**Kick-off: tethered deep-sea sampling vehicle**

Our geologists and biologists need to see, choose and collect samples at deep vents. We need one vehicle, hung from the ship's cable a few metres above the bottom. Cost matters moderately; lost ship time matters more.

**Work**
- Depth 4,000 m; the bottom varies from bare rock to soft mud.
- On one dive, bring up 40 kg of rock, and at least 10 litres (up to 15 kg) of fluid and small animals, kept whole.
- Sample 1.1 m below the vehicle's underside. If the ship heaves meanwhile, the vehicle's weight must not come down on the sampling gear.
- Move sideways and fore and aft with 750 N each way, and turn.
- If power or telemetry fails, sampling gear stays where it is and the rock stays held.

**Ship**
- Armoured cable, 17.3 mm, three power conductors, an earth core and three fibres. Its termination is a fork with a 26.5 mm gap and a 32 mm pin.
- Supply: 2.4 kV three-phase, 20 kW.
- At most 3.1 t in air. Allow for twice the weight when hoisting in a sea.
- On deck, without rigging: at most 2.7 m long, 2.0 m wide and 2.4 m high. At most 4.3 m from deck to the top of the termination.
- It will knock against the hull and ice. One person (1 kN) steps on top to rig it.

**Science and service**
- Carry ten lamps, cameras and sensors in 76 mm round titanium cases, up to 300 mm long and 2.7 kg each. Most look down; one camera with its lamp looks obliquely outward.
- The fluid and animal sample comes out by hand on deck.
- The sampling end must come off as one unit for refits.

Processes and suppliers are open.

# The design

**Hanging from one cable**

I start with the hoist. I allow 2.8 t, or 27.5 kN, which becomes 55 kN when doubled. A four-legged bridle never shares evenly, so I let two diagonal legs carry everything. With the bridle's apex 3.4 m above the bottom rail, each chain, from shackle bow to shackle bow, is 2.01 m long and rises 1.55 m: 55/2 × 2.01/1.55 = 36 kN. A common 3/4 in shackle of 4.75 t would carry 46.6 kN in line. The chain pulls about 32° out of that line, which takes off some 30% and would leave 33 kN: a little short in this harshest case. So all six are 3/4 in alloy shackles rated 7 t, which keep 7 × 9.81 × 0.7 = 48 kN there. When all four legs share, each lower shackle takes 18 kN, and each of the two upper ones, which hold two legs, 30 kN in line; both are within the rating. An apex 0.8 m lower would save headroom, but the leg force rises to 53 kN and the shackles are overloaded. So the apex stays up, and the termination tops out at 3.85 m.

The lifting plates are 25.4 mm S355, 90 mm wide, each on two M16 bolts. The chain runs from shackle bow to shackle bow, so it pulls inward with 19.2 kN, 122 mm above the post's top edge. That gives 240 MPa in bending; tension and side pull bring it to about 280 MPa, against a yield of 345 MPa. An upper bolt alone could see 37 kN of pull and 33 kN of shear, or 434 MPa: too near A4-70's 450 MPa, so these eight must become A4-80.

The frame is welded from 88.9 × 12.7 mm steel angle, 1,676 mm wide and high and 2,134 mm long. An aluminium frame would save about two thirds of the steel's weight, but the mass limit doesn't ask for that, and a heavy vehicle hangs steadier without ballast. For one vehicle, sawn stock and laser-cut plate need no tooling. I galvanise the frame after welding and add eight zinc anodes.

The first 791 mm is a separate tool cage, joined to the main frame by fourteen M12 bolts. Hoisting opens this joint at the foot with up to 24 kN m, and on two diagonal legs one side may take it all. If only the lowest bolt there held, 1.52 m below the top edge, it would see 16 kN.

**Two tools that must come home**

Rock and live animals need different tools, so the cage has two bays, for a grab and a suction sampler.

My first thought for lowering them is a hydraulic cylinder. With 1.1 m of stroke it is about 1.3 m long when closed, and it stands on a tool 1.04 m tall. That makes 2.34 m before any mounting, under a 2.4 m limit. Worse, it is a strut: when the ship heaves, the vehicle stands on it. A tool hung on its own umbilical simply lets the line go slack.

Each umbilical is 32 mm thick and winds at 235 mm radius. A reel turn of 300° gives 1.23 m of travel. A drum of 100 mm radius would need nearly two turns and bend the umbilical at three times its diameter. The large one bends the working turn at 7.3 times, and that turn needs no winding guide. A dead turn stays on underneath; only its fixed end, where the drum curls in toward the socket, is bent to 3.6 times. Three keeper bars stand 3.5 mm outside the rims, so a slack umbilical can't climb out.

The grab weighs an estimated 100 kg. With 40 kg of rock it needs 140 × 9.81 × 0.235 = 323 N m in air. A 500 cm³ orbital motor gives 700 N m at 100 bar, without gears, and has a spring-applied brake. Its stalled pull is 840/0.235 = 3.6 kN. The reel overhangs two 6012 bearings 50 mm apart, so the front one carries about 9 kN of its static rating of 23 kN. Oil, power and signals cross to the reels through a rotary union on the grab's shaft and a slip ring on the sampler's.

The controller stops each reel by an angle sensor. If that misread, the tool would keep going down on whoever is below, so 5° past full pay-out a dog on the reel's flange meets an M16 bolt in the pedestal. The stalled motor and a full grab together push with (840 + 323)/0.264 = 4.4 kN, 12.7 mm out from the plate. That gives 229 MPa in the bolt, against a yield of 450 MPa for A4-70. At 50° a second, grab, rock and reel carry less than 4 J; if the bolt alone had to take that up, it would bend by 0.4 mm. A new umbilical takes more than one turn to wind on, so the bolt goes in only afterwards.

A returning tool swings. Each bay therefore has a floor hoop and four rods that lean inward toward the top. The tool carries a ribbed cone above and a bevelled acetal bumper below, with 17 mm of radial play in the hoop.

In the grab, two 32 mm rams push one crosshead down, and four links close both jaws together. Separate rams could let one jaw shut first and push the tool off its rock. The rams give 2 × 804 mm² × 10 MPa = 16 kN. Half of that on a 105 mm crank is 840 N m per jaw, or about 4 kN at the lip. The lips open to about 470 mm. Stainless pins run in bronze bushes wetted by the sea. An overcentre valve locks the bite.

In the sampler, water passes nozzle, hose, canister, screen and then pump. With the pump first, animals would go through the impeller. The 1 mm slots total 2,100 mm², more than the 50 mm pipe. A sole of about 0.10 m² carries the 63 kg tool (an estimate) at about 6 kPa on mud, still to be checked against your softest mud's strength. The canister is clear acrylic, so a camera can watch it fill. The impeller, screen and outlet bend are printed in nylon powder, because moulds make no sense for one set.

**Four hundred bar**

At 4,000 m the sea presses with 1,025 × 9.81 × 4,000 = 40 MPa. A dry tank of 406 mm would need a wall of S355 over 50 mm thick to stay at half its yield. Instead, tank, transformer, junction box and reel drives are full of oil, and spring compensators hold them about 0.5 bar above the sea. The tank wall can then be 6.35 mm.

Electronics with voids can't live in pressurised oil. They go into two dry housings of 7075 aluminium, 228.6 mm outside and 177.8 mm inside. The hoop stress at the bore is 2 × 40.2 × 114.3²/(114.3² − 88.9²) = 204 MPa, less than half the yield of about 500 MPa. Aluminium shoes press on the bore and lead the heat to the sea.

**Power and movement**

Reels and jaws are slow and strong, so oil suits them. An 18 cm³ pump at 1,450 rpm gives 26 l/min. Hydraulic thrusters would need 12 kW × 600/100 bar = 72 l/min, so the thrusters are bought electric units of 440 N each. Two push sideways from the roof, 1.75 m apart, and also turn the vehicle. Two push fore and aft from beneath the deck. Perforated aluminium arches guard the roof pair and are open along the thrust.

The tow cable's core runs down one bridle leg, with slack, to the junction box. Hoses and leads drop through grommets in the deck or through the gap behind the cage. Every lamp and valve output has its own fuse, so one wet lead doesn't end the dive.

**Assembly and service**

The two frames are welded and galvanised first. Housings, junction box and tank are closed on the bench. The reels go into the cage, the cage onto the main frame, then the tools are drawn up from below and the reels' stop bolts go in; hoses, guards and roof follow. To empty the sampler, the crew takes off the hose, the outlet bend and one dog, all held by thumb screws or clips, turns the canister a quarter and lifts it out at the front.

**What it meets**

- Depth: met by calculation for the housings' tubes (204 MPa); their caps and the complete vehicle are to be pressure-tested.
- Rock, 40 kg: met for a gripped block, 392 N against about 4 kN at each lip. Missed for loose rubble: the shut jaws hold about 14 litres, roughly 25 kg of broken stone. Larger jaws would crowd the bay. Is 25 kg of rubble enough, or should the bay grow for jaws of 14 × 40/25 = 22 litres?
- Fluid and animals: volume met, 11.7 litres, and with 15 kg the reel needs (63 + 15) × 9.81 × 0.235 = 180 N m of its 700. The canister has no valves, so how much sea water mixes in on the way up is to be tested, and so is whether animals arrive whole.
- Reach: met, 1.22 m at the nozzle and the shut lips; wide open, the lips reach 1.09 m and swing down as they close. Heave: met while the tool has line out and stands under its bay, since the line goes slack. With all line out, a vehicle that drops over 0.19 m while 0.26 m aside lands its hoop on the tool's cap: missed. A heave beyond 1.2 m over uneven rock would set the vehicle down on a tool, as even a docked one ends only 1.23 − 1.22 = 0.01 m above the underside: missed there, and to be tested. Does your winch take up heave, or must the reels pay out more line, on wider drums with a winding guide?
- Thrust: met by rating with the propellers running forwards, 880 N along each axis; in reverse each unit must give 375 N, while the lower pair blows at tank and cage: to be tested, with larger units if it falls short.
- Failure of power or telemetry: met once the reel motors' brakes are specified to hold the full grab at twice its weight, 646 N m; brakes close, valves centre and the jaws stay locked. A tool that is down at that moment comes up hanging below the vehicle, and the crew must secure it before landing. That puts people beside a swinging load: missed. The reel motors need couplings at the cage's front, for a portable pump that draws the tool in while lines hold the vehicle against the ship's side. Still to be worked out are how each motor is shut off from its valve, which at rest lets the oil run to the tank, whether the pump lets off the brake, and where the hoses run.
- Cable: met for the pin; the bridle's 25.4 mm head plate must be milled to size before galvanising, as rolled plate can come 1 mm thicker and jam in the fork.
- Supply: thrusters and suction pump take 46.5 A × 300 V = 14 kW, both reels and jaws 2.3 kW, the 24 V side 0.6 kW. That is 16.9 kW before losses. If everything peaked together, 64 A × 300 V plus the 5.5 kW oil pump motor would be 24.7 kW, so the motor drive is set to cut thrust once thrusters and suction pump draw 38 A, or 11.4 kW. The oil pump motor at full load adds 5.5/0.85 = 6.5 kW and the 24 V side 0.6/0.9 = 0.7 kW; with 5% lost in the transformer, that is 18.6/0.95 = 19.6 kW: too close to 20 kW to count as shown. These efficiencies are estimates, and the tow cable's own loss comes on top if your 20 kW is counted on board, so the limit is to be checked on the ship's cable before the first dive, and lowered if need be: one axis at a time takes only 16 kW in all. With the suction pump at its rated 6.5 A, the thrusters keep 31.5 of their 40 A. Thrust goes with the power to two thirds, which leaves 880 × (31.5/40)^(2/3) = 750 N along both axes at once, with nothing to spare.
- Mass: met at 2.8 t against 3.1 t, to be weighed.
- Hoisting: met by calculation for plates and shackles, even if only two legs carry twice the weight: 36 kN, where the shackles keep 48 kN; not yet for the plates' bolts. The frame is to be proof-lifted.
- Size: met. It is 2.37 m long over handles and shackle bolts, 1.82 m wide from the slack loop of the tow cable's core to the opposite strap's ratchet, with the straps' tails tied up, 2.13 m high, and 3.85 m to the termination's top, against 2.7, 2.0, 2.4 and 4.3 m.
- Knocks: missed for the tow cable's core, whose slack loop stands 0.1 m outside the frame; it must move inside or get a steel guard. The rest is to be tested.
- Person on top: met for a roof rail, 15 MPa against 355 MPa; the bought gratings are to be tested.
- Instruments: met, eight looking down and two obliquely out.
- Sample out by hand: met; the full canister weighs about 20 kg, a lift for two. Sampling end off as a unit: met, once the two near bridle legs, the near roof guard, the upper grating, the straps, and the hoses and leads across the joint are off.
- Cost: not costed; quotes are needed before release.

One trade-off remains: the umbilical's end fitting passes the fairlead, so a damaged umbilical is changed whole, and a spare of each must sail.

The model that follows doesn't have the pump couplings or the other changes named above yet. They and your answers on heave and rubble hold up its release.

design.py (build123d, millimetres) builds the pieces and their assembly, and ends with product, the parts list, where each made piece names the folder of its shop programs. Its other words: bodies: what moves as one, the first standing still; joins: how the copies of a body hold; joints: a tree, each at 0 in the pose drawn; loops: pins that close a linkage; couples: gears, screws, belts and cables; cables: drawn only; order: each copy with the way it comes from, and how far; show: about six seconds of the product at work; stands: false if it is held, hung or bolted down; mounted: what a wall, door or bench holds; carries: the load of its use; yearly: how many are made in a year; spec: the ratings, loads, sizes and flows of such a product; drives: what moves each axis; tools: tool points with their payload. Part 1 of 5:

FILE: design.py
"""A towed deep-sea camera and sampling sled: a grab and a suction sampler on reels, in a welded frame."""

import math
from collections import defaultdict

from build123d import *


# Plate, as stocked
T3, T5, T6, T8, T10, T13, T19, T25, T32 = 3.04, 4.76, 6.35, 7.94, 9.53, 12.7, 19.05, 25.4, 31.75

# Metric threads: pitch, and the hole that clears the screw
PITCH = {3: 0.5, 5: 0.8, 6: 1, 8: 1.25, 10: 1.5, 12: 1.75, 14: 1.5, 16: 2, 20: 2.5, 22: 2.5, 24: 3}
CLEAR = {3: 3.4, 5: 5.5, 6: 6.6, 8: 9, 10: 11, 12: 13.5, 16: 17.5, 22: 24, 32: 34}
FINE = 1.5  # the pitch of ports, glands and connectors
SMALL_CORD, SMALL_GROOVE = 3.5, (4.8, 2.8)  # an O-ring and its groove, which squeezes it by 20%

# Frame
WIDTH, LENGTH, HEIGHT = 1676, 2134, 1676
ANGLE, WALL = 88.9, 12.7
SIDE, SPAN = WIDTH / 2, WIDTH - 2 * ANGLE
CHANNEL = (177.8, 50.8, 9.525)
BAR, KEEL, HOOP_R, FUNNEL_TOP_R = 25.4, 63.5, 370, 315
TOOL_X, TOOL_Y = KEEL / 2 + HOOP_R + BAR / 2, WALL + HOOP_R + BAR / 2
CAGE = 2 * TOOL_Y
CAGE_RAIL, SIDE_RAIL = CAGE - 2 * ANGLE, LENGTH - CAGE - 2 * ANGLE
POST_PITCH = 228.6
POST_HOLES = [HEIGHT / 2 + k * POST_PITCH for k in range(-3, 4)]
HOOK_Z = 60
SHELF_Z = 1130
SHELF_FRONT, SHELF_WING, SHELF_TONGUE, SHELF_ARM = 285, 170, 120, 50
INNER_POST, INNER_POST_X = SHELF_Z - T10 - 2 * ANGLE, 490
FUNNEL_RISE = SHELF_Z - T10 - BAR
FUNNEL_LEAN = math.degrees(math.atan2(HOOP_R - FUNNEL_TOP_R, FUNNEL_RISE))
FUNNEL_ROD = math.hypot(HOOP_R - FUNNEL_TOP_R, FUNNEL_RISE)
SIDE_POST, SIDE_POST_Y = (SPAN - ANGLE) / 2, 1750
RAIL_GAUGE, CAGE_RAIL_HOLES, SIDE_RAIL_HOLES = 57, (-170, 170), (-410, -100, 100, 410)
FLOOR_BEAM, FLOOR_Z, FLOOR_GAUGE = WIDTH - 2 * WALL, WALL + ANGLE, 50
FLOOR_YS = (1000, 1240, 1645)
FLOOR_WINDOW, FLOOR_DRAIN, FLOOR_DRAINS = (1160, 145), 110, [(200 * k, y) for k in range(-3, 4) for y in (1160, 1410, 1810, 1950)]
FLAT_HOLES, FLAT_HOLE_Z = 80, 40
ROOF_BEAM_Y = 1270
KNEE = 180
DECK_Z, DECK, DECK_Y = (HEIGHT + ANGLE) / 2 + T10, (1490, 1220), 1500
DECK_BEAM_YS = (880, 1640)
DECK_WINDOW, CABLE_WINDOWS, DRAIN_WINDOWS = 120, [(-530, 1040), (-530, 1720), (300, 1720), (640, 1720)], [(570, 1110), (570, 1405), (0, 1990)]
HANDLE_ROD, HANDLE_LEG = 19.05, 32

# Lifting plates and bridle
LUG_W, LUG_FOOT, LUG_EYE, LUG_BOLTS = 90, 1465, 1745, (POST_HOLES[-1], POST_HOLES[-1] + ANGLE)
APEX_Z, APEX_X, APEX_RISE, APEX_R = 3400, 65, 120, 42
SHACKLE_BAR, SHACKLE_R, SHACKLE_RISE, SHACKLE_GAP, SHACKLE_EYE, SHACKLE_PIN = 19, 35, 56.5, 31.75, 46, 22  # RR-C-271, 3/4 in: 51 wide and 71 long inside
FORK = SHACKLE_GAP + 2 * SHACKLE_BAR
CHAIN_BAR, CHAIN_WIDE, CHAIN_LINKS = 13, 50.8, 27
END_LINK = (16, 68, 90)  # bar, outside width, inside length
TAIL_LINK, TAIL_LINKS, TAIL_START = (10, 38, 50), 15, 90
SLEEVE_D, SLEEVE_START, SLEEVE_L = 66, 125, 1680
TIE_LINKS = (2, 6, 12)
SOCKET_H, SOCKET_GAP, TOW_PIN, TOW_PIN_L = 330, 26.5, 32, 108
CASTLE_NUT, CASTLE_SLOT, SPLIT_PIN = (19, 34, 27), 5.5, (5, 50)  # DIN 935 M24: hexagon's height, crown across, whole height

# Roof
MESH, MESH_BAR, MESH_STUB, LOWER_GRATING, UPPER_GRATING = (38.1, 101.6), (12, 8), 18, 38.1, 50.8
LEFT_ROOF = [(-22, -9, MESH_STUB, 356), (-22, -11, 356, 610), (-22, -9, 610, 790)]  # first and last bar, front and back edge
RIGHT_ROOF = [(12, 22, MESH_STUB, 790)]
MAIN_ROOF = [(-22, -9, 792, 914), (12, 22, 792, 914), (-22, 22, 914, 1727), (-22, -12, 1727, LENGTH), (9, 22, 1727, LENGTH)]
UPPER_ROOF = [(-17, -9, 254 + MESH_STUB, 356), (-17, -11, 356, 610), (-17, -9, 610, 914), (12, 20, 792, 914), (-17, 20, 914, 1727)]
UPPER_BOLTS = [(-12.5, 660), (-15.5, 1170), (-15.5, 1575), (18.5, 1170), (18.5, 1575), (1.5, 1575)]
CLIP_D, CLIP_T, HOOK_XS = 36, 3, (-10 * MESH[0], 13 * MESH[0])

# Guards and thrusters
GUARD_W, GUARD_X, GUARD_FOOT, GUARD_LEG, GUARD_R = 762, 45, 1603, 332, 190
GUARD_HOLE, GUARD_PITCH, GUARD_ROW, GUARD_ROW_ANGLE = 165, 234, 157, 29
GUARD_SLOPE, GUARD_SLOPE_ROWS, GUARD_HEEL_R, GUARD_TOE, GUARD_TOE_Y = 40, (130, 380), 12, 70, 845
GUARD_BOLT_Z, GUARD_BOLT_XS = 1622, (-360, 0, 360)
STAY, STAY_XS, STAY_SCREWS = (50, 135), (-349, -117, 117, 349), ((-9, 45), (9, 78), (-9, 111))
PYLON_BASE, PYLON_NECK, PYLON_H, PYLON_REACH, PYLON_Y, PYLON_R = 380, 110, 209, 195, 40, 12.7
THRUSTER_FOOT, THRUSTER_HOLES = 80, 44
POD_D, POD_NOSE, DUCT_D, DUCT_FROM, DUCT_TO, PROPELLER_D = 100, 270, 230, 70, 270, 178
DECK_PYLON = (738, 1850)

# Reels: z runs along the shaft from the middle of the drum
REEL_TURNS = (45, 135)
REEL_D, REEL_GAP, REEL_H, CORD_R, UMBILICAL_D = 580, 48, 315, 235, 32
REEL_RANGE = 300
LAYER_Z, DEAD_R = (REEL_GAP - UMBILICAL_D) / 2, CORD_R - 28  # a dead turn lies against one flange, and the working turn on it against the other
DRUM_R, DRUM_ARC, DRUM_TURN = DEAD_R - UMBILICAL_D / 2, 305, REEL_RANGE - 180
DRUM_TABS, DRUM_TAB_ARC, DRUM_TAB_PITCH, DRUM_TAB_PLAY = 10, 12, 32, 0.3  # the drum's tabs tie the flanges together against the turns that wedge between them
DRUM_TAB_TURNS = [(k - (DRUM_TABS - 1) / 2) * DRUM_TAB_PITCH - DRUM_ARC / 2 for k in range(DRUM_TABS)]
HORN_R, HORN_ARC, HORN_FLAT = 99, 70, 8  # the drum's end curls inward, and leads the umbilical to its socket
ANCHOR_L = 84  # the socket is pinned between the flanges, inside the drum
ANCHOR_AT = (DRUM_R - HORN_R - ANCHOR_L, HORN_FLAT + HORN_R + UMBILICAL_D / 2)
HOSE_WAY, HOSE_WAY_TURN = 60, 240
HOSE_WAY_R = ANCHOR_AT[1] / math.sin(math.radians(HOSE_WAY_TURN - DRUM_TURN))
KEEPER_D, KEEPER_L, KEEPER_R, KEEPER_ARM, KEEPER_TURNS = 19.05, 86, 303, 40, (-90, -45, 45)
STOP_R, STOP_TURN, STOP_DOG, STOP_BOSS = 265, REEL_RANGE - 260, (36, 30), (45, 28)  # 5 degrees past full pay-out the reel's dog meets a bolt below the shaft
HUB_D, HUB_SPIGOT, HUB_L = 100, 92, 92
SHAFT_D, COLLAR_D, SOCKET_D, SOCKET_L, MOTOR_KEYWAY = 60, 70, 40, 92, 86  # the socket takes the motor's shaft
SHAFT_FROM, BEARING_Z, SHAFT_TO = -62, (62, 112), 160
SHAFT_NUT, SHAFT_NUT_D, SHAFT_PITCH = 14, 80, 2  # KMK 12
BEARING_OD, BEARING_W, BEARING_RACE, SEAL_OD, SEAL_W = 95, 18, 77.5, 85, 8  # 6012
HUB_KEY, MOTOR_KEY = (18, 11, 90, 0), (12, 8, 80, 116)  # DIN 6885: width, height, length, middle
HOUSING_D, HOUSING_SPIGOT, HOUSING_FROM, HOUSING_TO, HOUSING_PCD, HOUSING_LIP = 190, 110, 50, 170, 160, 3
MOTOR_D, MOTOR_TO, MOTOR_FLANGE, MOTOR_PILOT = 136, 460, 16, (125, 8)  # ISO 3019-2 flange 125 B4
UNION_D, UNION_L, UNION_BLOCK, UNION_STUD, UNION_SCREWS = 80, 135, (56, 56, 40), (24, 24), 50
UNION_STAY, UNION_STAY_R, UNION_STAY_FOOT, UNION_STAY_GAUGE, UNION_STAY_BOLTS = (50, 352), 4, 46, 30, 26
PEDESTAL, PEDESTAL_Z, PEDESTAL_R = (400, 290, 92), 48, 9.53
FOOT, FOOT_Y, FOOT_HOLES = (330, 114), 93, [(x, y) for x in (-95, 95) for y in (-8, 32)]
FAIRLEAD_D, FAIRLEAD_NECK, FAIRLEAD_SPIGOT, FAIRLEAD_BORE, FAIRLEAD_T, FAIRLEAD_H, FAIRLEAD_PCD = 124, 80, 60, 44, 10, 36, 104
FAIRLEAD_PAD = 128

# Tool carriers
BUMPER_D, BUMPER_T, BUMPER_BEVEL, BUMPER_Z, BUMPER_WINDOW, BUMPER_HOLES = 680, 19.05, 14, 190, (510, 380), (300, 414)
ROD_R, ROD_FOOT_R, SPIDER_Z, CONE_Z, CAP_Z = 285, 320, 600, 870, 1040  # the lower rods splay, and lead the bumper through the hoop
LOWER_ROD, UPPER_ROD, ROD_THREAD = math.hypot(SPIDER_Z - BUMPER_Z, ROD_FOOT_R - ROD_R), CONE_Z - SPIDER_Z - T10, 26
ROD_LEAN = math.degrees(math.atan2(ROD_FOOT_R - ROD_R, SPIDER_Z - BUMPER_Z))
CONE_D, CONE_RIM, CONE_HUB, CONE_EYE, CONE_SPOKE, CONE_RIBS, CAP_D = 604, 265, 95, 114, 30, 8, 190
RIB_H, RIB_ROOT, RIB_PROUD = CAP_Z - T10 - CONE_Z - T10, 60, 4  # the ribs stand out past plate and cap, so that only they meet the hoop
MINI_D, MINI_L = 40, 110
GRIP_D, GRIP_BORE, GRIP_THREAD, GRIP_H, GRIP_NUT = 36, 24, 32, 60, (55, 18)

# Suction sampler, about its own axis
BASE_OUTLINE = [(-250, -190), (-190, -250), (190, -250), (250, -190), (250, 170), (220, 200), (-220, 200), (-250, 170)]
NOZZLE_AT, NOZZLE_D, NOZZLE_H, NOZZLE_SLOTS, NOZZLE_SLOT = (-50, -125), 177.8, 182, 8, (32, 55)
INTAKE_D, INTAKE_WALL, INTAKE_GAP = 57.15, 3.175, 25  # the pipe inside the nozzle ends so far above its rim
FEET = [(-160, 130), (160, 130)]
SOLE_OUTLINE, SOLE_VENT, SOLE_VENTS = [(-180, 0), (-130, -80), (180, -80), (180, 230), (-180, 230)], 25, [(x, y) for x in (-90, 0, 90) for y in (50, 150)]
PORT_AT, INLET_AT, OUTLET_AT, BASE_CAMERA_AT, JAR_CAMERA_AT = (-95, -100), (10, 60), (112, -48), (-160, -165), (240, 0)
PIPE_D, PIPE_BORE, HOSE_D, HOSE_R = 63, 50, 75, 110
PIPE_FLANGE, PIPE_FLANGE_T, PIPE_SCREWS = 100, 10, 84
OFFSET, OFFSET_TURN, OFFSET_RISE, OFFSET_H, ELBOW_H, ELBOW_R, ELBOW_REACH = 72, 155, 100, 150, 75, 45, 90
SPOOL_OFFSET, SPOOL_FLANGE, SPOOL_FLANGE_T, SPOOL_SCREWS = 95, (84, 116), 12, 96  # the bend from lid to pump
SPOOL_HOLE, SPOOL_RING, SPOOL_INSERT = 8, 68, (7, 10)
INSERT_D, INSERT_L, THUMB_HEAD = 10, 14, (12, 10, 24, 15)  # DIN 464 M6: collar and head, across and high
JAR_AT, JAR_D, JAR_BORE, JAR_FLOOR, JAR_L = (70, 5), 279.4, 266.7, 19, 215
JAR_LIP, JAR_GROOVE = 6, (6.6, 6.5)  # the dogs reach into the floor's rim
DOG_NECK, DOG_HEAD, DOG_TURN = (28, JAR_LIP - 0.2), (40, 4), -57
DOG_PCD = JAR_D + DOG_NECK[0] + 0.6
LID_D, LID_T, LID_SPIGOT, LID_PCD, LID_SCREWS, COLLAR_H, COLLAR_LAP = 336, 19, 16, 312, 6, 28, 10
LID_FLATS = 300  # the canister passes between funnel rod and centre post
LID_Z = BUMPER_Z + T6 + JAR_FLOOR + JAR_L + COLLAR_H - COLLAR_LAP
LID_RING, RING_CORD, RING_GROOVE = 258.5, 5, 6.6
FILTER_D, FILTER_BORE, FILTER_L, FILTER_RIM_T, FILTER_FLOAT = 49.6, 42, 132, 12, 5
FILTER_PORT, FILTER_LEAD_IN, FILTER_NECK, FILTER_RING, FILTER_RING_Z = 63, 1.5, (62.4, 45), 57, -30
FILTER_SLOT, FILTER_SLOTS, FILTER_SLOT_Z = (1, 70), 30, -88
PUMP_AT = (OUTLET_AT[0] + SPOOL_OFFSET * math.cos(math.radians(OFFSET_TURN)), OUTLET_AT[1] + SPOOL_OFFSET * math.sin(math.radians(OFFSET_TURN)))
PUMP_PLATE, PUMP_ARM = 270, 36
PUMP_D, PUMP_H, PUMP_FLOOR, PUMP_BORE, PUMP_BOSS, PUMP_BOSS_L, PUMP_PCD, PUMP_FOOT_PCD = 180, 80, 20, 150, 64, 9, 165, 160
PUMP_OUTLET_D, PUMP_OUTLET_Z, OUTLET_ELBOW, COVER_T, COVER_SPIGOT = 44, 48, (58, 32, 95), 14, 5
PUMP_MOTOR_D, PUMP_MOTOR_H, PUMP_MOTOR_FLANGE, PUMP_MOTOR_PILOT, PUMP_MOTOR_PCD, PUMP_SHAFT = 104, 140, 140, 50, 122, 16
IMPELLER_D, IMPELLER_H, IMPELLER_HUB, IMPELLER_VANES, IMPELLER_SEAT = 140, 50, (36, 30), 6, (14, 10)  # its seat: diameter and flats

# Grab, about its own axis; the hinges lie along y
GRAB_TURN, JAW_RANGE = 23, 77
HINGE, CRANK_X, CROSSHEAD_X, LINK, LINK_W = (35, 225), 140, 24, 198, 40
CROSSHEAD_Z = HINGE[1] + math.sqrt(LINK ** 2 - (CRANK_X - CROSSHEAD_X) ** 2)
CRANK = CRANK_X - HINGE[0]
STROKE = (HINGE[1] + CRANK * math.sin(math.radians(JAW_RANGE)) - CROSSHEAD_Z
          + math.sqrt(LINK ** 2 - (HINGE[0] + CRANK * math.cos(math.radians(JAW_RANGE)) - CROSSHEAD_X) ** 2))
JAW_W, JAW_R, JAW_FLOOR, JAW_EAVE, JAW_BOSS, JAW_LID, LIP_GAP, LIP_HEEL, LIP_LAND, LIP_BEVEL = 165, 127, 10, 200, 25, 80, 0.5, 4, 1, 40
HEAD_W, HEAD_L, HEAD_SLOT, HEAD_SIDE_X, HEAD_SIDE_H = 120, 270, 80, 44, 300
PIN_D, PIN_HEAD, PIN_HEAD_H, PIN_FLATS, PIN_PLAY = 22, 32, 7, 27, 0.6
PIN_SEAT, PIN_TAIL, STUD_TAIL, JOURNAL = 10, 36, 20, PIN_D - 0.12
BUSH_D, BUSH_RIM, BUSH_RIM_T = 25, 36, 3
PIN_L = T13 + BUSH_RIM_T + 2 * PIN_PLAY
CHEEK_Y = HEAD_L / 2 + T13 + PIN_PLAY + BUSH_RIM_T
CROSSHEAD, CAMERA_WAY = (76.2, 2 * (CHEEK_Y + T13), 44.45), MINI_D + 6
RAM_Y, RAM_BORE, RAM_ROD, RAM_STROKE, RAM_D, RAM_L, RAM_FLANGE, RAM_HOLES = 60, 32, 16, 140, 45, 235, (66, 14), 48
GRAB_PLATE, GRAB_ARM = (150, 320), 50
HOLDING_VALVE, HOLDING_VALVE_X, HOLDING_VALVE_SCREWS = (56, 96, 60), 200, 76
BRACE, BRACE_WEB = (216, 190), 24
TRAY = (540, 448)

# Hydraulics
TANK_D, TANK_L, TANK_AT, TANK_RIM, TANK_PCD, TANK_BOLTS = 406.4, 950, (-420, 1170, 545), 470, 442, 12
TANK_PORT_PCD, TANK_PORTS, TANK_PORT_TURN, TANK_PLUGS = 345, 12, 15, [(0, 186), (0, -186)]  # bleed and drain
GASKET_T, GASKET_GAP, TANK_STUD = 6, 4.8, 40  # as cut, and squeezed by a fifth
TANK_MOTOR_PCD, TANK_MOTOR_L, BELL_PCD, BELL_L, OIL_PUMP_PCD, OIL_PUMP_L = 250, 430, 175, 90, 140, 170
SHAFT_ENDS, COUPLING_D = ((28, 45, 8), (19, 40, 6)), 55  # of motor and pump: diameter, length, key
OIL_FILTER_H, FILTER_X, MANIFOLD, MANIFOLD_SCREWS, CIRCUITS = 38, 680, 76.2, 60, 4  # three valves and the relief valve
LEG_W, LEG_TOE, LEG_GAUGE, LEG_R, LEG_CRADLE, PAD_T = 290, 80, 48, 9.53, 137, 6
LEG_H, LEG_XS = TANK_AT[2] - FLOOR_Z - PAD_T, (-212, 424)
STRETCHER, STRETCHER_Y, STRETCHER_Z, LEG_WINDOW = (LEG_XS[1] - LEG_XS[0] - 2 * LEG_GAUGE, 215), 100, 25, 120
PANEL, PANEL_BOLT_X, VALVE_X, VALVE_PITCH, PANEL_WINDOW = (232, 440), 88, -36, 200, (58, 30)
SUBPLATE, SUBPLATE_SCREWS, SUBPLATE_PORTS, SUBPLATE_DEPTH = (82.55, 82.55, 44.45), 66, 27, 21
VALVE_SCREWS = [(s * x, y) for x, y in ((15.5, -21.5), (16.25, 19)) for s in (-1, 1)]  # ISO 4401 size 03
VALVE_PT, VALVE_AB, OIL_WAY, PORT_THREAD = 20.8, 17.5, 6, 12
COMPENSATOR_ATS = [(-345, 1750), (-590, 1960), (-360, 1985), (380, 1950)]  # of junction box, slip rings, transformer and tank
TRANSPONDER_AT, DECK_SCREWS = (470, 1690), 90

# Electrics
TRANSFORMER, TRANSFORMER_AT, TRANSFORMER_HOLES = (400, 300, 480), (0, 1780), (340, 240)  # behind the housings, whose chassis draw out toward +x
STARTER, STARTER_AT = (75, 280), (620, 1930)  # radius and height
BOTTLE_D, BOTTLE_BORE, BOTTLE_SEAT, BOTTLE_L, BOTTLE_PCD, BOTTLE_RING = 228.6, 177.8, 180, 520, 205, 172
BOTTLE_X, BOTTLE_YS, END_CAP_T, PLUG_PCD, PLUG_D, PLUG_THREAD = -80, (1110, 1405), 30, 120, 20, 16
RING_ZS, VENT_AT, CAP_ANODE, CAP_ANODE_AT, CAP_EARTH = (-9, -20), (0, 28), (40, 12), (0, -10), (0, 68)
SADDLE, SADDLE_FLOOR, SADDLE_PITCH, U_BOLT = (290, 70, 25.4), 20, 360, 12
LINER_T, LINER_W, SADDLE_D = 6, 40, BOTTLE_D + 2 * 4.8  # the liner is squeezed 1.2 a side, and the housing shrinks 0.3 a side at depth
BOTTLE_Z = DECK_Z + SADDLE_FLOOR + BOTTLE_D / 2
CHASSIS, CHASSIS_TAB, CHASSIS_DROP, CHASSIS_R, CHASSIS_SCREWS, CHASSIS_BAYS = (130, 435), (70, 50), 38, 4, 40, (-95, -228, -361)
CHASSIS_SLOT, CHASSIS_EARTH = (12, 9.6), (0, -24)
SHOULDER, SHOULDER_HEAD, SHOULDER_THREAD = (8, 4), (13, 3.1), 9  # DIN 923 M6: across and high
LOOM_SOCKET, LOOM_SOCKET_Y, LOOM_SCREWS = (96, 12, 22), -428.5, 110
SHOE_T, SHOE_GREASE, SHOE_SCREWS, SHOE_YS = 50.8, 0.05, 120, (-70, -121, -228)
YOKE_R, YOKE_WINDOW, YOKE_CORNER, YOKE_Y = 86.5, (112, 61), 20, sum(CHASSIS_BAYS[:2]) / 2
PLUNGER_L, PLUNGER_NOSE = 28, (6, 1.8)  # the nose is pushed half way in
MONITOR, MONITOR_SCREWS = (60, 100, 16), 90
MODULE_H = ((40, 30), (60, 35))  # multiplexer and attitude sensor; thruster drive and converter
BOARD, BOARD_HOLES, STANDOFF = (110, 120, 1.6), (100, 110), 10
SUPPLY_PLUG, BUS_PLUG, SENSOR_PLUG, OUTPUT_PLUGS = (28, 48), (-28, 48), (-4, 48), [(-46, -18), (46, -18)]
FUSE_PLUGS = [(-40, 0), (40, 25), (40, -25)]
SWITCH_X, SWITCH_ROWS, REGULATOR_AT, TAB_REACH = 32, (2, -14, -30, -46), (18, 20), 16.66  # TO-220, laid flat
BOX, BOX_AT, BOX_WALL, BOX_FLOOR, BOX_LID, BOX_CORNER, BOX_LAND = (380, 320, 76.2), (-720, 1362, 1365), 26, 16, 19, 16, 3
BOX_SCREWS = [(x, y) for x in (-179, -60, 60, 179) for y in (-149, 149)] + [(x, y) for x in (-179, 179) for y in (-50, 50)]
BOX_LID_LAP, BOX_LID_HOLE, BOX_WASHER = 6, 9, (6.4, 22, 3)  # the lid shrinks 1 at its corners under the sea's pressure
BOX_FEET = (358, 200)
BOX_GLANDS, BOX_OIL_PORTS = [(-120, -1), (-30, -1), (120, -1), (-120, 1)], [(-30, 1), (120, 1), (45, -1)]  # x, and the lower or upper wall
BOX_BOARD_AT, BOX_TOROID_AT, BOX_STRIP_AT, STRIP_HOLES, EARTH_AT = (85, 20), (-75, 45), (-75, -75), 120, (-79, -112)
STAND, STAND_EARTH = (400, 640), (0, 600)
LUGS = {5: (10, 1, 12, 7, 8), 8: (16, 2.5, 18, 11, 30)}  # by screw: the palm's width and thickness, the barrel's reach, diameter and height

# Instruments
CLAMP, CLAMP_BOLTS, CLAMP_SLIT, INSTRUMENT_D = (130, 92, 38.1), 104, 2, 76
STATIONS, OBLIQUE_Z, OBLIQUE_DIP, OBLIQUE_GAUGE, INSTRUMENT_NOSE = (-500, -250, 0, 250, 500), 300, 25, 52, 37
INSTRUMENT_Z, CAMERA_POST_X = FLOOR_Z + ANGLE / 2, 250
ANODE = (70, 25)

X, Y, Z = Vector(1, 0, 0), Vector(0, 1, 0), Vector(0, 0, 1)
UPWARD, DOWNWARD = (Align.CENTER, Align.CENTER, Align.MIN), (Align.CENTER, Align.CENTER, Align.MAX)
BOTH = (-1, 1)


def at(x=0, y=0, z=0, up=Z, along=None):
    """A place whose z points up and whose x points along."""
    if along is None:
        along = Y if abs(up.X) > 0.99 else X
    return Plane((x, y, z), along, up).location


def polar(radius, angle):
    return radius * math.cos(math.radians(angle)), radius * math.sin(math.radians(angle))


def ring(diameter, count, start=0):
    return [polar(diameter / 2, start + 360 * k / count) for k in range(count)]


def corners(wide, long):
    return [(x * wide / 2, y * long / 2) for x in BOTH for y in BOTH]


def seats(points, z=0, up=Z):
    return [at(x, y, z, up) for x, y in points]


def section(*points):
    """Half of a round piece, as (radius, z)."""
    with BuildSketch(Plane.XZ) as half:
        Polygon(*points, align=None)
    return half.sketch


def hexagon(flats, z=0):
    with BuildSketch(Plane.XY.offset(z)) as head:
        RegularPolygon(flats / 2, 6, major_radius=False)
    return head.sketch


def two_flats(diameter, flats, z=0):
    with BuildSketch(Plane.XY.offset(z)) as seat:
        Circle(diameter / 2)
        Rectangle(flats, 2 * diameter, mode=Mode.INTERSECT)
    return seat.sketch


def tapped(places, size, depth, pitch=None, drilled=None):
    """Blind threads, drilled three pitches deeper."""
    pitch = pitch or PITCH[size]
    with Locations(*places):
        Cylinder(size / 2, depth, align=DOWNWARD, mode=Mode.SUBTRACT)
        Cylinder(round(size - pitch + 0.01, 1) / 2, drilled or depth + 3 * pitch, align=DOWNWARD, mode=Mode.SUBTRACT)


def bored(places, diameter, depth):
    with Locations(*places):
        Cylinder(diameter / 2, depth, align=DOWNWARD, mode=Mode.SUBTRACT)


def punched(points, diameter):
    with Locations(*points):
        Circle(diameter / 2, mode=Mode.SUBTRACT)


def flange(thick, radius, height, y=0, side=1):
    """The section of a square bend and its upright flange, whose outer face lies at y."""
    out = radius + thick
    with BuildSketch(Plane.YZ) as cut:
        with Locations((y - side * out, out)):
            Circle(out)
            Circle(radius, mode=Mode.SUBTRACT)
        with Locations((y - side * out / 2, out / 2)):
            Rectangle(out, out, mode=Mode.INTERSECT)
        with Locations((y - side * thick / 2, (height + out) / 2)):
            Rectangle(thick, height - out)
    return cut.sketch


def rolled_window(outline, radius, reach):
    """What a window of the flat becomes in a shell rolled about X to this mean radius; it looks along +Z."""
    rims = []
    for height in (radius - reach, radius + reach):
        points = [[(x, height * math.tan(s / radius), height) for x, s in run] for run in outline]
        rims.append(Wire([Edge.make_spline(run, periodic=len(outline) == 1) if len(run) > 2 else Edge.make_line(*run) for run in points]))
    return Solid.make_loft(rims, ruled=True)


# ---------------------------------------------------------------- Frame

def angle(length, first=(), second=()):
    """Angle along Z. Holes (gauge, z, diameter) go through the first leg, which lies along X, or the second."""
    with BuildPart() as part:
        with BuildSketch():
            Polygon((0, 0), (ANGLE, 0), (ANGLE, WALL), (WALL, WALL), (WALL, ANGLE), (0, ANGLE), align=None)
        extrude(amount=length / 2, both=True)
        for gauge, z, diameter in first:
            bored([at(gauge, 0, z, -Y)], diameter, WALL)
        for gauge, z, diameter in second:
            bored([at(0, gauge, z, -X)], diameter, WALL)
    return part.part


def flat_bar(wide, thick, length):
    with BuildPart() as part:
        Box(wide, thick, length)
    return part.part


def channel(length):
    wide, deep, wall = CHANNEL
    with BuildPart() as part:
        with BuildSketch():
            Rectangle(wide, deep, align=(Align.CENTER, Align.MIN))
            with Locations((0, wall)):
                Rectangle(wide - 2 * wall, deep, align=(Align.CENTER, Align.MIN), mode=Mode.SUBTRACT)
        extrude(amount=length / 2, both=True)
    return part.part


LUG_POST_HOLES = [(ANGLE / 2, z - HEIGHT / 2, CLEAR[12]) for z in POST_HOLES[:-1]] + [(ANGLE / 2, z - HEIGHT / 2, CLEAR[16]) for z in LUG_BOLTS]


def make_left_post():
    return angle(HEIGHT, first=LUG_POST_HOLES)


def make_right_post():
    return angle(HEIGHT, second=LUG_POST_HOLES)


def make_joint_post():
    return angle(HEIGHT, [(ANGLE / 2, z - HEIGHT / 2, CLEAR[12]) for z in POST_HOLES], [(ANGLE / 2, s * (HEIGHT / 2 - HOOK_Z), CLEAR[12]) for s in BOTH])


def make_side_post():
    return angle(SIDE_POST)


def make_inner_post():
    return angle(INNER_POST)


def make_camera_post():
    across, up = polar(CLAMP_BOLTS / 2, 90 + OBLIQUE_DIP)
    return angle(SIDE_POST, second=[(OBLIQUE_GAUGE + s * across, end * (OBLIQUE_Z - ANGLE - SIDE_POST / 2 + s * up), CLEAR[8]) for s in BOTH for end in BOTH])


def make_centre_post():
    return channel(SPAN)


def make_back_post():
    return channel(INNER_POST)


def make_end_rail():
    return angle(SPAN)


def make_guard_rail():
    return angle(SPAN, first=[(HEIGHT - GUARD_BOLT_Z, GUARD_X + x, CLEAR[10]) for x in GUARD_BOLT_XS])


def make_toe_rail():
    return angle(SPAN, second=[(GUARD_TOE_Y - CAGE, GUARD_X + x, CLEAR[10]) for x in GUARD_BOLT_XS])


def make_side_rail():
    return angle(SIDE_RAIL, second=[(RAIL_GAUGE, z, CLEAR[8]) for z in SIDE_RAIL_HOLES])


def make_cage_rail():
    return angle(CAGE_RAIL, second=[(RAIL_GAUGE, z, CLEAR[8]) for z in CAGE_RAIL_HOLES])


def make_floor_beam():
    return angle(FLOOR_BEAM, second=[(FLOOR_GAUGE, x, CLEAR[16]) for x in LEG_XS] + [(FLOOR_GAUGE, FILTER_X + s * MANIFOLD_SCREWS / 2, CLEAR[8]) for s in BOTH])


def make_floor_plate():  # it braces the frame in plan, and keeps stones and deck gear from tank, thrusters and instruments
    with BuildPart() as part:
        with BuildSketch():
            with Locations((0, FLOOR_YS[0])):
                Rectangle(SPAN, LENGTH - ANGLE - FLOOR_YS[0], align=(Align.CENTER, Align.MIN))
            with Locations((0, FLOOR_YS[2] - FLOOR_WINDOW[1] / 2)):
                RectangleRounded(*FLOOR_WINDOW, 20, mode=Mode.SUBTRACT)
            punched(FLOOR_DRAINS, FLOOR_DRAIN)
        extrude(amount=WALL)
    return part.part


def make_instrument_rail():
    with BuildPart() as part:
        Box(ANGLE, WALL, SPAN)
        bored([at(0, WALL / 2, z + s * CLAMP_BOLTS / 2, Y) for z in STATIONS for s in BOTH], CLEAR[8], WALL)
    return part.part


def make_long_flat():
    with BuildPart() as part:
        Box(ANGLE, WALL, SPAN)
        bored([at(FLAT_HOLE_Z - ANGLE / 2, WALL / 2, s * FLAT_HOLES / 2, Y) for s in BOTH], CLEAR[12], WALL)
    return part.part


def make_short_flat():
    return flat_bar(ANGLE, WALL, CAGE_RAIL)


def make_keel():
    return flat_bar(KEEL, BAR, CAGE - 2 * WALL)


def make_hoop():
    with BuildPart() as part:
        Torus(HOOP_R, BAR / 2)
    return part.part


def make_funnel_rod():
    with BuildPart() as part:
        Cylinder(BAR / 2, FUNNEL_ROD + BAR)
        for end, keep in ((-1, Keep.TOP), (1, Keep.BOTTOM)):
            split(bisect_by=Plane((0, 0, end * FUNNEL_ROD / 2), Y, Z.rotate(Axis.Y, FUNNEL_LEAN)), keep=keep)
    return part.part


REEL_PLACES = [Location((s * TOOL_X, TOOL_Y, SHELF_Z), turn) for s, turn in zip(BOTH, REEL_TURNS)]
UNION_STAY_Y = SHAFT_FROM - UNION_L - T3
UNION_STAY_HOLES = [(CORD_R + s * UNION_STAY_BOLTS / 2, UNION_STAY_Y + UNION_STAY_GAUGE) for s in BOTH]


def make_shelf():
    tip, arm = FUNNEL_TOP_R + BAR, SHELF_ARM / 2
    half = [(SHELF_TONGUE / 2, CHANNEL[2]), (SHELF_TONGUE / 2, SHELF_FRONT), (TOOL_X - SHELF_ARM, SHELF_FRONT), (TOOL_X - 1.5 * arm, TOOL_Y - tip),
            (TOOL_X + 1.5 * arm, TOOL_Y - tip), (TOOL_X + SHELF_ARM, SHELF_FRONT), (TOOL_X + SHELF_WING, TOOL_Y - arm), (TOOL_X + tip, TOOL_Y - arm),
            (TOOL_X + tip, TOOL_Y + arm), (TOOL_X + SHELF_WING, TOOL_Y + arm), (TOOL_X + SHELF_WING, CAGE)]
    with BuildPart() as part:
        with BuildSketch():
            Polygon(*half, *[(-x, y) for x, y in reversed(half)], align=None)
            with Locations(*[Pos(Z=-SHELF_Z) * place for place in REEL_PLACES]):
                Circle(FAIRLEAD_SPIGOT / 2 + 0.3, mode=Mode.SUBTRACT)
                punched(ring(FAIRLEAD_PCD, 4, 45), CLEAR[8])
                punched([(CORD_R + x, FOOT_Y + y) for x, y in FOOT_HOLES], CLEAR[12])
                punched(UNION_STAY_HOLES, CLEAR[8])
        extrude(amount=T10)
    return part.part


U_BOLT_HOLES = [(BOTTLE_X + x, y + across) for y in BOTTLE_YS for x, across in corners(SADDLE_PITCH, SADDLE_D + U_BOLT)]


def make_deck():
    with BuildPart() as part:
        with BuildSketch():
            with Locations((0, DECK_Y)):
                RectangleRounded(*DECK, 10)
            punched(CABLE_WINDOWS + DRAIN_WINDOWS, DECK_WINDOW)
            punched(U_BOLT_HOLES, CLEAR[12])
            with Locations(TRANSFORMER_AT):
                punched(corners(*TRANSFORMER_HOLES), CLEAR[12])
            with Locations(*COMPENSATOR_ATS, TRANSPONDER_AT, STARTER_AT):
                punched(ring(DECK_SCREWS, 2), CLEAR[10])
        extrude(amount=T10)
    return part.part


def make_knee():
    with BuildPart() as part:
        with BuildSketch() as plate:
            Polygon((0, 0), (KNEE, 0), (KNEE, 20), (20, KNEE), (0, KNEE), align=None)
            Polygon((30, 30), (KNEE - 55, 30), (30, KNEE - 55), align=None, mode=Mode.SUBTRACT)
            fillet(plate.face().inner_wires()[0].vertices(), 8)
        extrude(amount=T10)
    return part.part


def make_box_stand():
    with BuildPart() as part:
        with BuildSketch():
            Rectangle(*STAND, align=(Align.CENTER, Align.MIN))
            with Locations((0, STAND[1] / 4)):
                RectangleRounded(STAND[0] - 130, STAND[1] / 3, 30, mode=Mode.SUBTRACT)
            with Locations((0, BOX_AT[2] - DECK_Z)):
                punched(corners(*BOX_FEET), CLEAR[8])
            punched([STAND_EARTH], 8)
        extrude(amount=T10)
    return part.part


def make_pylon():
    neck, shoulder = PYLON_NECK / 2, (PYLON_BASE - PYLON_NECK) / 2 - PYLON_H
    half = [(PYLON_BASE / 2, -PYLON_H), (neck, shoulder), (neck, -PYLON_R - T10)]
    with BuildPart() as part:
        with BuildSketch():
            Polygon(*half, *[(-x, y) for x, y in reversed(half)], align=None)
        extrude(amount=T10)
        extrude(flange(T10, PYLON_R, PYLON_REACH), neck, both=True)
        bored([at(x, 0, GUARD_R - PYLON_Y + z, Y) for x, z in corners(THRUSTER_HOLES, THRUSTER_HOLES)], CLEAR[8], T10)
    return part.part


def make_guard_stay():
    with BuildPart() as part:
        with BuildSketch():
            Rectangle(*STAY, align=(Align.CENTER, Align.MIN))
            punched(STAY_SCREWS, 8)
        extrude(amount=T10)
    return part.part


def make_handle():
    reach = POST_PITCH / 2
    with BuildPart() as part:
        with BuildLine(Plane.XZ):
            Line((-reach, 0), (-reach, HANDLE_LEG))
            ThreePointArc((-reach, HANDLE_LEG), (0, HANDLE_LEG + reach), (reach, HANDLE_LEG))
            Line((reach, HANDLE_LEG), (reach, 0))
        with BuildSketch(Plane((-reach, 0, 0))):
            Circle(HANDLE_ROD / 2)
        sweep()
        tapped(seats(ring(POST_PITCH, 2), 0, -Z), 12, 20)
    return part.part


def make_lifting_plate():
    with BuildPart() as part:
        with BuildSketch():
            Circle(LUG_W / 2)
            Rectangle(LUG_W, LUG_EYE - LUG_FOOT, align=(Align.CENTER, Align.MAX))
            punched([(0, 0)], CLEAR[SHACKLE_PIN])
            punched([(0, z - LUG_EYE) for z in LUG_BOLTS], CLEAR[16])
        extrude(amount=T25)
    return part.part


def make_bridle_plate():
    eyes = [(-APEX_X, 0), (APEX_X, 0), (0, APEX_RISE)]
    with BuildPart() as part:
        with BuildSketch():
            Polygon(*eyes, align=None)
            offset(amount=APEX_R)
            punched(eyes[:2], CLEAR[SHACKLE_PIN])
            punched(eyes[2:], CLEAR[TOW_PIN])
        extrude(amount=T25)
    return part.part


# ---------------------------------------------------------------- Guards

GUARD_COLUMNS = (-GUARD_PITCH, 0, GUARD_PITCH)
FAR_GUARD_ROWS = (GUARD_ROW_ANGLE, 90, 180 - GUARD_ROW_ANGLE)
GUARD_SCREWS = [(x + dx, HEIGHT - GUARD_FOOT + z) for x in STAY_XS for dx, z in STAY_SCREWS]
GUARD_EAVE = Vector(GUARD_R, GUARD_LEG) + Vector(*polar(GUARD_R, 90 - GUARD_SLOPE))
GUARD_HEEL_Z = HEIGHT - GUARD_FOOT + (GUARD_HEEL_R + T6) * (1 - math.cos(math.radians(GUARD_SLOPE)))
GUARD_RUN = (GUARD_EAVE.Y - GUARD_HEEL_Z) / math.sin(math.radians(GUARD_SLOPE))
GUARD_HEEL = GUARD_EAVE + Vector(*polar(GUARD_RUN, -GUARD_SLOPE))
GUARD_TOE_START = GUARD_HEEL.X + (GUARD_HEEL_R + T6) * math.sin(math.radians(GUARD_SLOPE))


def arch_row(turn):
    """The places of a row of windows on the arch's axis, looking out so many degrees from its outer leg."""
    return [Location((x, GUARD_R, GUARD_LEG), (90 - turn, 0, 0)) for x in GUARD_COLUMNS]


def guard_leg_holes(y, out, screws=()):
    bored([at(x, y, GUARD_ROW, out) for x in GUARD_COLUMNS], GUARD_HOLE, T6)
    bored([at(x, y, GUARD_BOLT_Z - GUARD_FOOT, out) for x in GUARD_BOLT_XS], CLEAR[10], T6)
    for x, z in screws:
        bored([at(x, y, z, out)], CLEAR[8], T6)


def make_near_guard():
    down, out = Vector(*polar(1, -GUARD_SLOPE)), Vector(*polar(1, 90 - GUARD_SLOPE))
    toe = HEIGHT - GUARD_FOOT
    with BuildPart() as part:
        with BuildSketch(Plane.YZ):
            with BuildLine():
                for t in (0, T6):
                    Line((-t, 0), (-t, GUARD_LEG))
                    TangentArc((-t, GUARD_LEG), GUARD_EAVE + out * t, tangent=(0, 1))
                    Line(GUARD_EAVE + out * t, GUARD_HEEL + out * t)
                    TangentArc(GUARD_HEEL + out * t, (GUARD_TOE_START, toe + t), tangent=down)
                    Line((GUARD_TOE_START, toe + t), (GUARD_TOE_START + GUARD_TOE, toe + t))
                Line((0, 0), (-T6, 0))
                Line((GUARD_TOE_START + GUARD_TOE, toe), (GUARD_TOE_START + GUARD_TOE, toe + T6))
            make_face()
        extrude(amount=GUARD_W / 2, both=True)
        guard_leg_holes(-T6, -Y, GUARD_SCREWS)
        with Locations(*arch_row(GUARD_ROW_ANGLE)):
            add(rolled_window([ring(GUARD_HOLE, 36)], GUARD_R + T6 / 2, 30), mode=Mode.SUBTRACT)
        rows = [GUARD_EAVE + down * run + out * T6 for run in GUARD_SLOPE_ROWS]
        bored([at(x, row.X, row.Y, Vector(0, out.X, out.Y)) for x in GUARD_COLUMNS for row in rows], GUARD_HOLE, T6)
        bored([at(x, GUARD_TOE_Y, toe + T6) for x in GUARD_BOLT_XS], CLEAR[10], T6)
    return part.part


def make_far_guard():
    with BuildPart() as part:
        with BuildSketch(Plane.YZ):
            for radius, mode in ((GUARD_R + T6, Mode.ADD), (GUARD_R, Mode.SUBTRACT)):
                with Locations((GUARD_R, GUARD_LEG)):
                    Circle(radius, mode=mode)
                    Rectangle(2 * radius, GUARD_LEG, align=(Align.CENTER, Align.MAX), mode=mode)
        extrude(amount=GUARD_W / 2, both=True)
        guard_leg_holes(-T6, -Y, GUARD_SCREWS)
        guard_leg_holes(2 * GUARD_R + T6, Y)
        with Locations(*[place for turn in FAR_GUARD_ROWS for place in arch_row(turn)]):
            add(rolled_window([ring(GUARD_HOLE, 36)], GUARD_R + T6 / 2, 30), mode=Mode.SUBTRACT)
    return part.part


# ---------------------------------------------------------------- Reels

DRUM = Rot(Z=DRUM_TURN)
ANCHOR = DRUM * Pos(*ANCHOR_AT)


def drum_tabs(play=0):
    """The sections of the drum's tabs, or with play their slots."""
    with BuildSketch() as tabs:
        for turn in DRUM_TAB_TURNS:
            with BuildLine():
                inner, outer = [CenterArc((0, 0), radius, turn + DRUM_TAB_ARC / 2, -DRUM_TAB_ARC) for radius in (DRUM_R - T6, DRUM_R)]
                for end in (0, 1):
                    Line(inner @ end, outer @ end)
            make_face()
        if play:
            offset(amount=play, kind=Kind.INTERSECTION)
    return tabs.sketch


def make_reel_flange():
    with BuildPart() as part:
        with BuildSketch():
            Circle(REEL_D / 2)
            punched([(0, 0)], HUB_SPIGOT + 0.3)
            punched([polar(HOSE_WAY_R, HOSE_WAY_TURN)], HOSE_WAY)
            punched([ANCHOR], CLEAR[12])
            add(DRUM * drum_tabs(DRUM_TAB_PLAY), mode=Mode.SUBTRACT)
        extrude(amount=T5)
    return part.part


def make_reel_drum():
    with BuildPart() as part:
        with BuildSketch():
            with BuildLine():
                ends = []
                for t in (0, T6):
                    drum = CenterArc((0, 0), DRUM_R - t, 0, -DRUM_ARC)
                    Line((DRUM_R - t, 0), (DRUM_R - t, HORN_FLAT))
                    horn = CenterArc((DRUM_R - HORN_R, HORN_FLAT), HORN_R - t, 0, HORN_ARC)
                    ends.append((drum @ 1, horn @ 1))
                for outer, inner in zip(*ends):
                    Line(outer, inner)
            make_face()
        extrude(amount=REEL_GAP / 2, both=True)
        with BuildSketch():
            add(drum_tabs())
        extrude(amount=REEL_GAP / 2 + T5, both=True)
    return part.part


KEEPERS = [polar(KEEPER_R, turn) for turn in KEEPER_TURNS]


def make_keeper_plate():
    with BuildPart() as part:
        with BuildSketch():
            Circle(HOUSING_D / 2)
            for point in KEEPERS:
                SlotCenterPoint(Vector(point) / 2, point, KEEPER_ARM)
            punched([(0, 0)], HOUSING_SPIGOT)
            punched(ring(HOUSING_PCD, 4, 45), CLEAR[12])
            punched(KEEPERS, KEEPER_D + 0.3)
        extrude(amount=T6)
    return part.part


def make_keeper_bar():  # it spans the flanges, and keeps a slack umbilical between them
    with BuildPart() as part:
        Cylinder(KEEPER_D / 2, KEEPER_L, align=DOWNWARD)
    return part.part


def make_stop_dog():
    return flat_bar(*STOP_DOG, T10)


def make_stop_boss():  # it gives the stop bolt its thread, behind the pedestal's plate
    with BuildPart() as part:
        Cylinder(STOP_BOSS[0] / 2, STOP_BOSS[1], align=UPWARD)
        Hole(8)
    return part.part


def key_seat(key, diameter):
    """How far the key's floor and the hub's keyway lie from the axis."""
    floor = diameter / 2 - key[1] / 2 - 1
    return floor, floor + key[1] + 0.3


def make_reel_hub():
    bore, spigot, end = SHAFT_D / 2, HUB_SPIGOT / 2, HUB_L / 2
    half = [(bore, end - 0.5), (bore + 0.5, end), (spigot - 1, end), (spigot, end - 1), (spigot, REEL_GAP / 2), (HUB_D / 2, REEL_GAP / 2)]
    with BuildPart() as part:
        revolve(section(*half, *[(r, -z) for r, z in reversed(half)]))
        Box(key_seat(HUB_KEY, SHAFT_D)[1], HUB_KEY[0], HUB_L, align=(Align.MIN, Align.CENTER, Align.CENTER), mode=Mode.SUBTRACT)
    return part.part


def turned_reel_shaft(stock=0):
    """The seal runs on the collar, which is ground and hard-chromed."""
    socket, collar, hub, seat, nut = SOCKET_D / 2, COLLAR_D / 2 + stock, SHAFT_D / 2 - 0.04, SHAFT_D / 2 + 0.005, BEARING_Z[1] + BEARING_W - 1
    edge = 1 + stock
    with BuildPart() as part:
        revolve(section((0, SHAFT_FROM), (hub - 1, SHAFT_FROM), (hub, SHAFT_FROM + 1), (hub, HUB_L / 2), (collar - edge, HUB_L / 2), (collar, HUB_L / 2 + edge),
                        (collar, BEARING_Z[0] - edge), (collar - edge, BEARING_Z[0]), (seat, BEARING_Z[0]), (seat, nut - 1), (hub, nut), (hub, SHAFT_TO - 1),
                        (hub - 1, SHAFT_TO), (socket + 1, SHAFT_TO), (socket, SHAFT_TO - 1), (socket, SHAFT_TO - SOCKET_L), (0, SHAFT_TO - SOCKET_L)))
    return part.part


def make_reel_shaft():
    with BuildPart() as part:
        add(turned_reel_shaft())
        with BuildSketch(Plane((key_seat(HUB_KEY, SHAFT_D)[0], 0, HUB_KEY[3]), Z, X)):
            SlotOverall(HUB_KEY[2], HUB_KEY[0])
        extrude(amount=HUB_KEY[1], mode=Mode.SUBTRACT)
        with Locations((0, 0, SHAFT_TO)):
            Box(key_seat(MOTOR_KEY, SOCKET_D)[1], MOTOR_KEY[0], MOTOR_KEYWAY, align=(Align.MIN, Align.CENTER, Align.MAX), mode=Mode.SUBTRACT)
        tapped([at(z=SHAFT_FROM, up=-Z)], UNION_STUD[0], UNION_STUD[1] + 2, FINE)
    return part.part


def make_bearing_housing():  # the oil presses the seal against its lip
    seal, seat, spigot, rim, face = SEAL_OD / 2, BEARING_OD / 2, HOUSING_SPIGOT / 2, HOUSING_D / 2, PEDESTAL_Z + T6
    pilot, floor, lip = MOTOR_PILOT[0] / 2, HOUSING_TO - MOTOR_PILOT[1] - 0.5, COLLAR_D / 2 + 0.5
    with BuildPart() as part:
        revolve(section((lip, HOUSING_FROM + 0.5), (lip + 0.5, HOUSING_FROM), (spigot - 1, HOUSING_FROM), (spigot, HOUSING_FROM + 1), (spigot, face),
                        (rim - 1, face), (rim, face + 1), (rim, HOUSING_TO - 1), (rim - 1, HOUSING_TO), (pilot + 1, HOUSING_TO), (pilot, HOUSING_TO - 1),
                        (pilot, floor), (seat + 1, floor), (seat, floor - 1), (seat, BEARING_Z[0]), (seal + 0.5, BEARING_Z[0]), (seal, BEARING_Z[0] - 1),
                        (seal, HOUSING_FROM + HOUSING_LIP), (lip, HOUSING_FROM + HOUSING_LIP)))
        tapped(seats(ring(HOUSING_PCD, 4, 45), face, -Z) + seats(ring(HOUSING_PCD, 4, 45), HOUSING_TO), 12, 27)
    return part.part

def spacer(bore, outside):
    with BuildPart() as part:
        with BuildSketch():
            Circle(outside / 2)
            Circle(bore / 2, mode=Mode.SUBTRACT)
        extrude(amount=BEARING_Z[1] - BEARING_Z[0] - BEARING_W)
        chamfer(part.edges().filter_by(GeomType.CIRCLE), 0.4)
    return part.part


def make_inner_spacer():
    return spacer(SHAFT_D + 0.2, COLLAR_D)


def make_outer_spacer():
    return spacer(SEAL_OD, BEARING_OD - 0.2)


def make_pedestal():
    high, wide, deep = PEDESTAL
    with BuildPart() as part:
        with BuildSketch():
            Rectangle(high, wide - 2 * (PEDESTAL_R + T6))
            with Locations((REEL_H - T10 - high / 2, 0)):
                Circle(HOUSING_SPIGOT / 2 + 0.3, mode=Mode.SUBTRACT)
                punched([(-STOP_R, 0)], 16)  # tapped together with the stop's boss
                punched(ring(HOUSING_PCD, 4, 45), CLEAR[12])
        extrude(amount=T6)
        for side in BOTH:
            extrude(flange(T6, PEDESTAL_R, deep, side * wide / 2, side), high / 2, both=True)
    return part.part


def make_pedestal_foot():
    with BuildPart() as part:
        with BuildSketch():
            RectangleRounded(*FOOT, 8)
            punched(FOOT_HOLES, CLEAR[12])
        extrude(amount=T10)
    return part.part


def make_union_stay():  # it holds the union against turning, and is thin enough to follow its run-out
    wide, high = UNION_STAY
    with BuildPart() as part:
        with BuildSketch():
            with Locations((0, -high)):
                Rectangle(wide, high - UNION_STAY_R - T3, align=(Align.CENTER, Align.MIN))
            punched([(0, s * UNION_SCREWS / 2 - REEL_H) for s in BOTH], CLEAR[6])
        extrude(amount=T3)
        extrude(flange(T3, UNION_STAY_R, UNION_STAY_FOOT), wide / 2, both=True)
        bored([at(s * UNION_STAY_BOLTS / 2, 0, UNION_STAY_GAUGE, Y) for s in BOTH], CLEAR[8], T3)
    return part.part


def make_fairlead():
    bore, spigot, neck, rim, foot = FAIRLEAD_BORE / 2, FAIRLEAD_SPIGOT / 2, FAIRLEAD_NECK / 2, FAIRLEAD_D / 2, -9
    with BuildPart() as part:
        revolve(section((bore, foot), (spigot - 0.5, foot), (spigot, foot + 0.5), (spigot, 0), (rim, 0), (rim, FAIRLEAD_T - 1), (rim - 1, FAIRLEAD_T),
                        (neck, FAIRLEAD_T), (neck, FAIRLEAD_H - 3), (neck - 3, FAIRLEAD_H), (bore, FAIRLEAD_H)))
        mouths = [edge for edge in part.edges().filter_by(GeomType.CIRCLE) if abs(edge.radius - bore) < 0.01]
        fillet(mouths, 5)
        bored(seats(ring(FAIRLEAD_PCD, 4, 45), FAIRLEAD_T), CLEAR[8], FAIRLEAD_T)
    return part.part


def make_fairlead_pad():
    with BuildPart() as part:
        with BuildSketch():
            RectangleRounded(FAIRLEAD_PAD, FAIRLEAD_PAD, 6)
            punched([(0, 0)], FAIRLEAD_SPIGOT + 0.6)
            punched(ring(FAIRLEAD_PCD, 4, 45), CLEAR[8])
        extrude(amount=T10)
    return part.part


# ---------------------------------------------------------------- Tool carriers

ROD_HOLES, ROD_FEET = ring(2 * ROD_R, 4), ring(2 * ROD_FOOT_R, 4)


def make_bumper():
    with BuildPart() as part:
        Cylinder(BUMPER_D / 2, BUMPER_T, align=UPWARD)
        chamfer(part.edges().group_by(Axis.Z)[-1], BUMPER_BEVEL)
        with BuildSketch():
            RectangleRounded(*BUMPER_WINDOW, 20)
        extrude(amount=BUMPER_T, mode=Mode.SUBTRACT)
        bored(seats(ROD_FEET, BUMPER_T), CLEAR[12], BUMPER_T)
        bored(seats(corners(*BUMPER_HOLES), BUMPER_T), CLEAR[8], BUMPER_T)
    return part.part


def make_lower_rod():
    ends = [at(z=end * LOWER_ROD / 2, up=Z.rotate(Axis.Y, ROD_LEAN) * end, along=Y) for end in BOTH]
    with BuildPart() as part:
        Cylinder(BAR / 2, LOWER_ROD + BAR)
        for end in ends:
            split(bisect_by=Plane(end), keep=Keep.BOTTOM)
        tapped(ends, 12, ROD_THREAD)
    return part.part


def make_upper_rod():
    with BuildPart() as part:
        Cylinder(BAR / 2, UPPER_ROD, align=UPWARD)
        tapped([at(up=-Z), at(z=UPPER_ROD)], 12, ROD_THREAD)
    return part.part


def make_cone_plate():
    with BuildSketch() as windows:
        Circle(CONE_RIM)
        Circle(CONE_HUB, mode=Mode.SUBTRACT)
        for k in range(CONE_RIBS // 2):
            Rectangle(CONE_D, CONE_SPOKE, rotation=(k + 0.5) * 360 / CONE_RIBS, mode=Mode.SUBTRACT)
        fillet(windows.vertices(), 12)
    with BuildPart() as part:
        with BuildSketch():
            Circle(CONE_D / 2)
            add(windows.sketch, mode=Mode.SUBTRACT)
            punched([(0, 0)], CONE_EYE)
            punched(ROD_HOLES, CLEAR[12])
        extrude(amount=T10)
    return part.part


def make_cone_rib():
    tip = CONE_D / 2 + RIB_PROUD
    with BuildPart() as part:
        with BuildSketch():
            Polygon((RIB_ROOT, 0), (tip, 0), (tip, 6), (CAP_D / 2 + RIB_PROUD, RIB_H), (RIB_ROOT, RIB_H), align=None)
            punched([(RIB_ROOT + 55, 55)], 64)
            punched([(RIB_ROOT + 130, 38)], 38)
        extrude(amount=T6)
    return part.part


def make_cone_cap():
    with BuildPart() as part:
        with BuildSketch():
            Circle(CAP_D / 2)
            punched([(0, 0)], GRIP_D + 0.6)
        extrude(amount=T10)
    return part.part


# ---------------------------------------------------------------- Suction sampler

HOSE_AT = Vector(*PORT_AT) + Vector(*polar(OFFSET, OFFSET_TURN))
HOSE_RUN = Vector(*INLET_AT) - HOSE_AT
HOSE_TURN = math.degrees(math.atan2(HOSE_RUN.Y, HOSE_RUN.X))
HOSE_Z = BUMPER_Z + T6 + PIPE_FLANGE_T + OFFSET_RISE + 5


def pipe_screws(centre, turn, pitch=PIPE_SCREWS):
    return [(centre[0] + x, centre[1] + y) for x, y in ring(pitch, 2, turn + 90)]


def spool_flange(hole, bore):
    with BuildSketch() as oval:
        SlotOverall(*reversed(SPOOL_FLANGE), rotation=90)
        punched(ring(SPOOL_SCREWS, 2, 90), hole)
        punched([(0, 0)], bore)
    return oval.sketch


def spool_groove():
    with BuildSketch() as groove:
        Circle(SPOOL_RING / 2 + SMALL_GROOVE[0])
        Circle(SPOOL_RING / 2, mode=Mode.SUBTRACT)
    return groove.sketch


def make_sampler_base():
    with BuildPart() as part:
        with BuildSketch():
            Polygon(*BASE_OUTLINE, align=None)
            punched(corners(*reversed(BUMPER_HOLES)), CLEAR[8])
            punched([PORT_AT], PIPE_BORE)
            punched(pipe_screws(PORT_AT, OFFSET_TURN), 6)
            punched([BASE_CAMERA_AT], CLEAR[16])
            with Locations(JAR_AT):
                punched(ring(DOG_PCD, 3, DOG_TURN), 6)
        extrude(amount=T6)
    return part.part


def make_nozzle():
    wide, deep = NOZZLE_SLOT
    crown = [(deep - wide / 2 + x, s) for x, s in (polar(wide / 2, turn) for turn in range(-90, 91, 15))]
    slot = rolled_window([crown, [crown[-1], (-5, wide / 2)], [(-5, wide / 2), (-5, -wide / 2)], [(-5, -wide / 2), crown[0]]], (NOZZLE_D - T3) / 2, 10)
    with BuildPart() as part:
        with BuildSketch(Plane.YZ):
            Circle(NOZZLE_D / 2)
            Circle(NOZZLE_D / 2 - T3, mode=Mode.SUBTRACT)
        extrude(amount=NOZZLE_H)
        with Locations(*[Rotation((k + 0.5) * 360 / NOZZLE_SLOTS, 0, 0) for k in range(NOZZLE_SLOTS)]):
            add(slot, mode=Mode.SUBTRACT)
    return part.part


def make_intake_pipe():  # it brings the pump's 2.8 m/s down to the sea bed
    with BuildPart() as part:
        Cylinder(INTAKE_D / 2, NOZZLE_H - INTAKE_GAP, align=DOWNWARD)
        Hole(INTAKE_D / 2 - INTAKE_WALL)
    return part.part
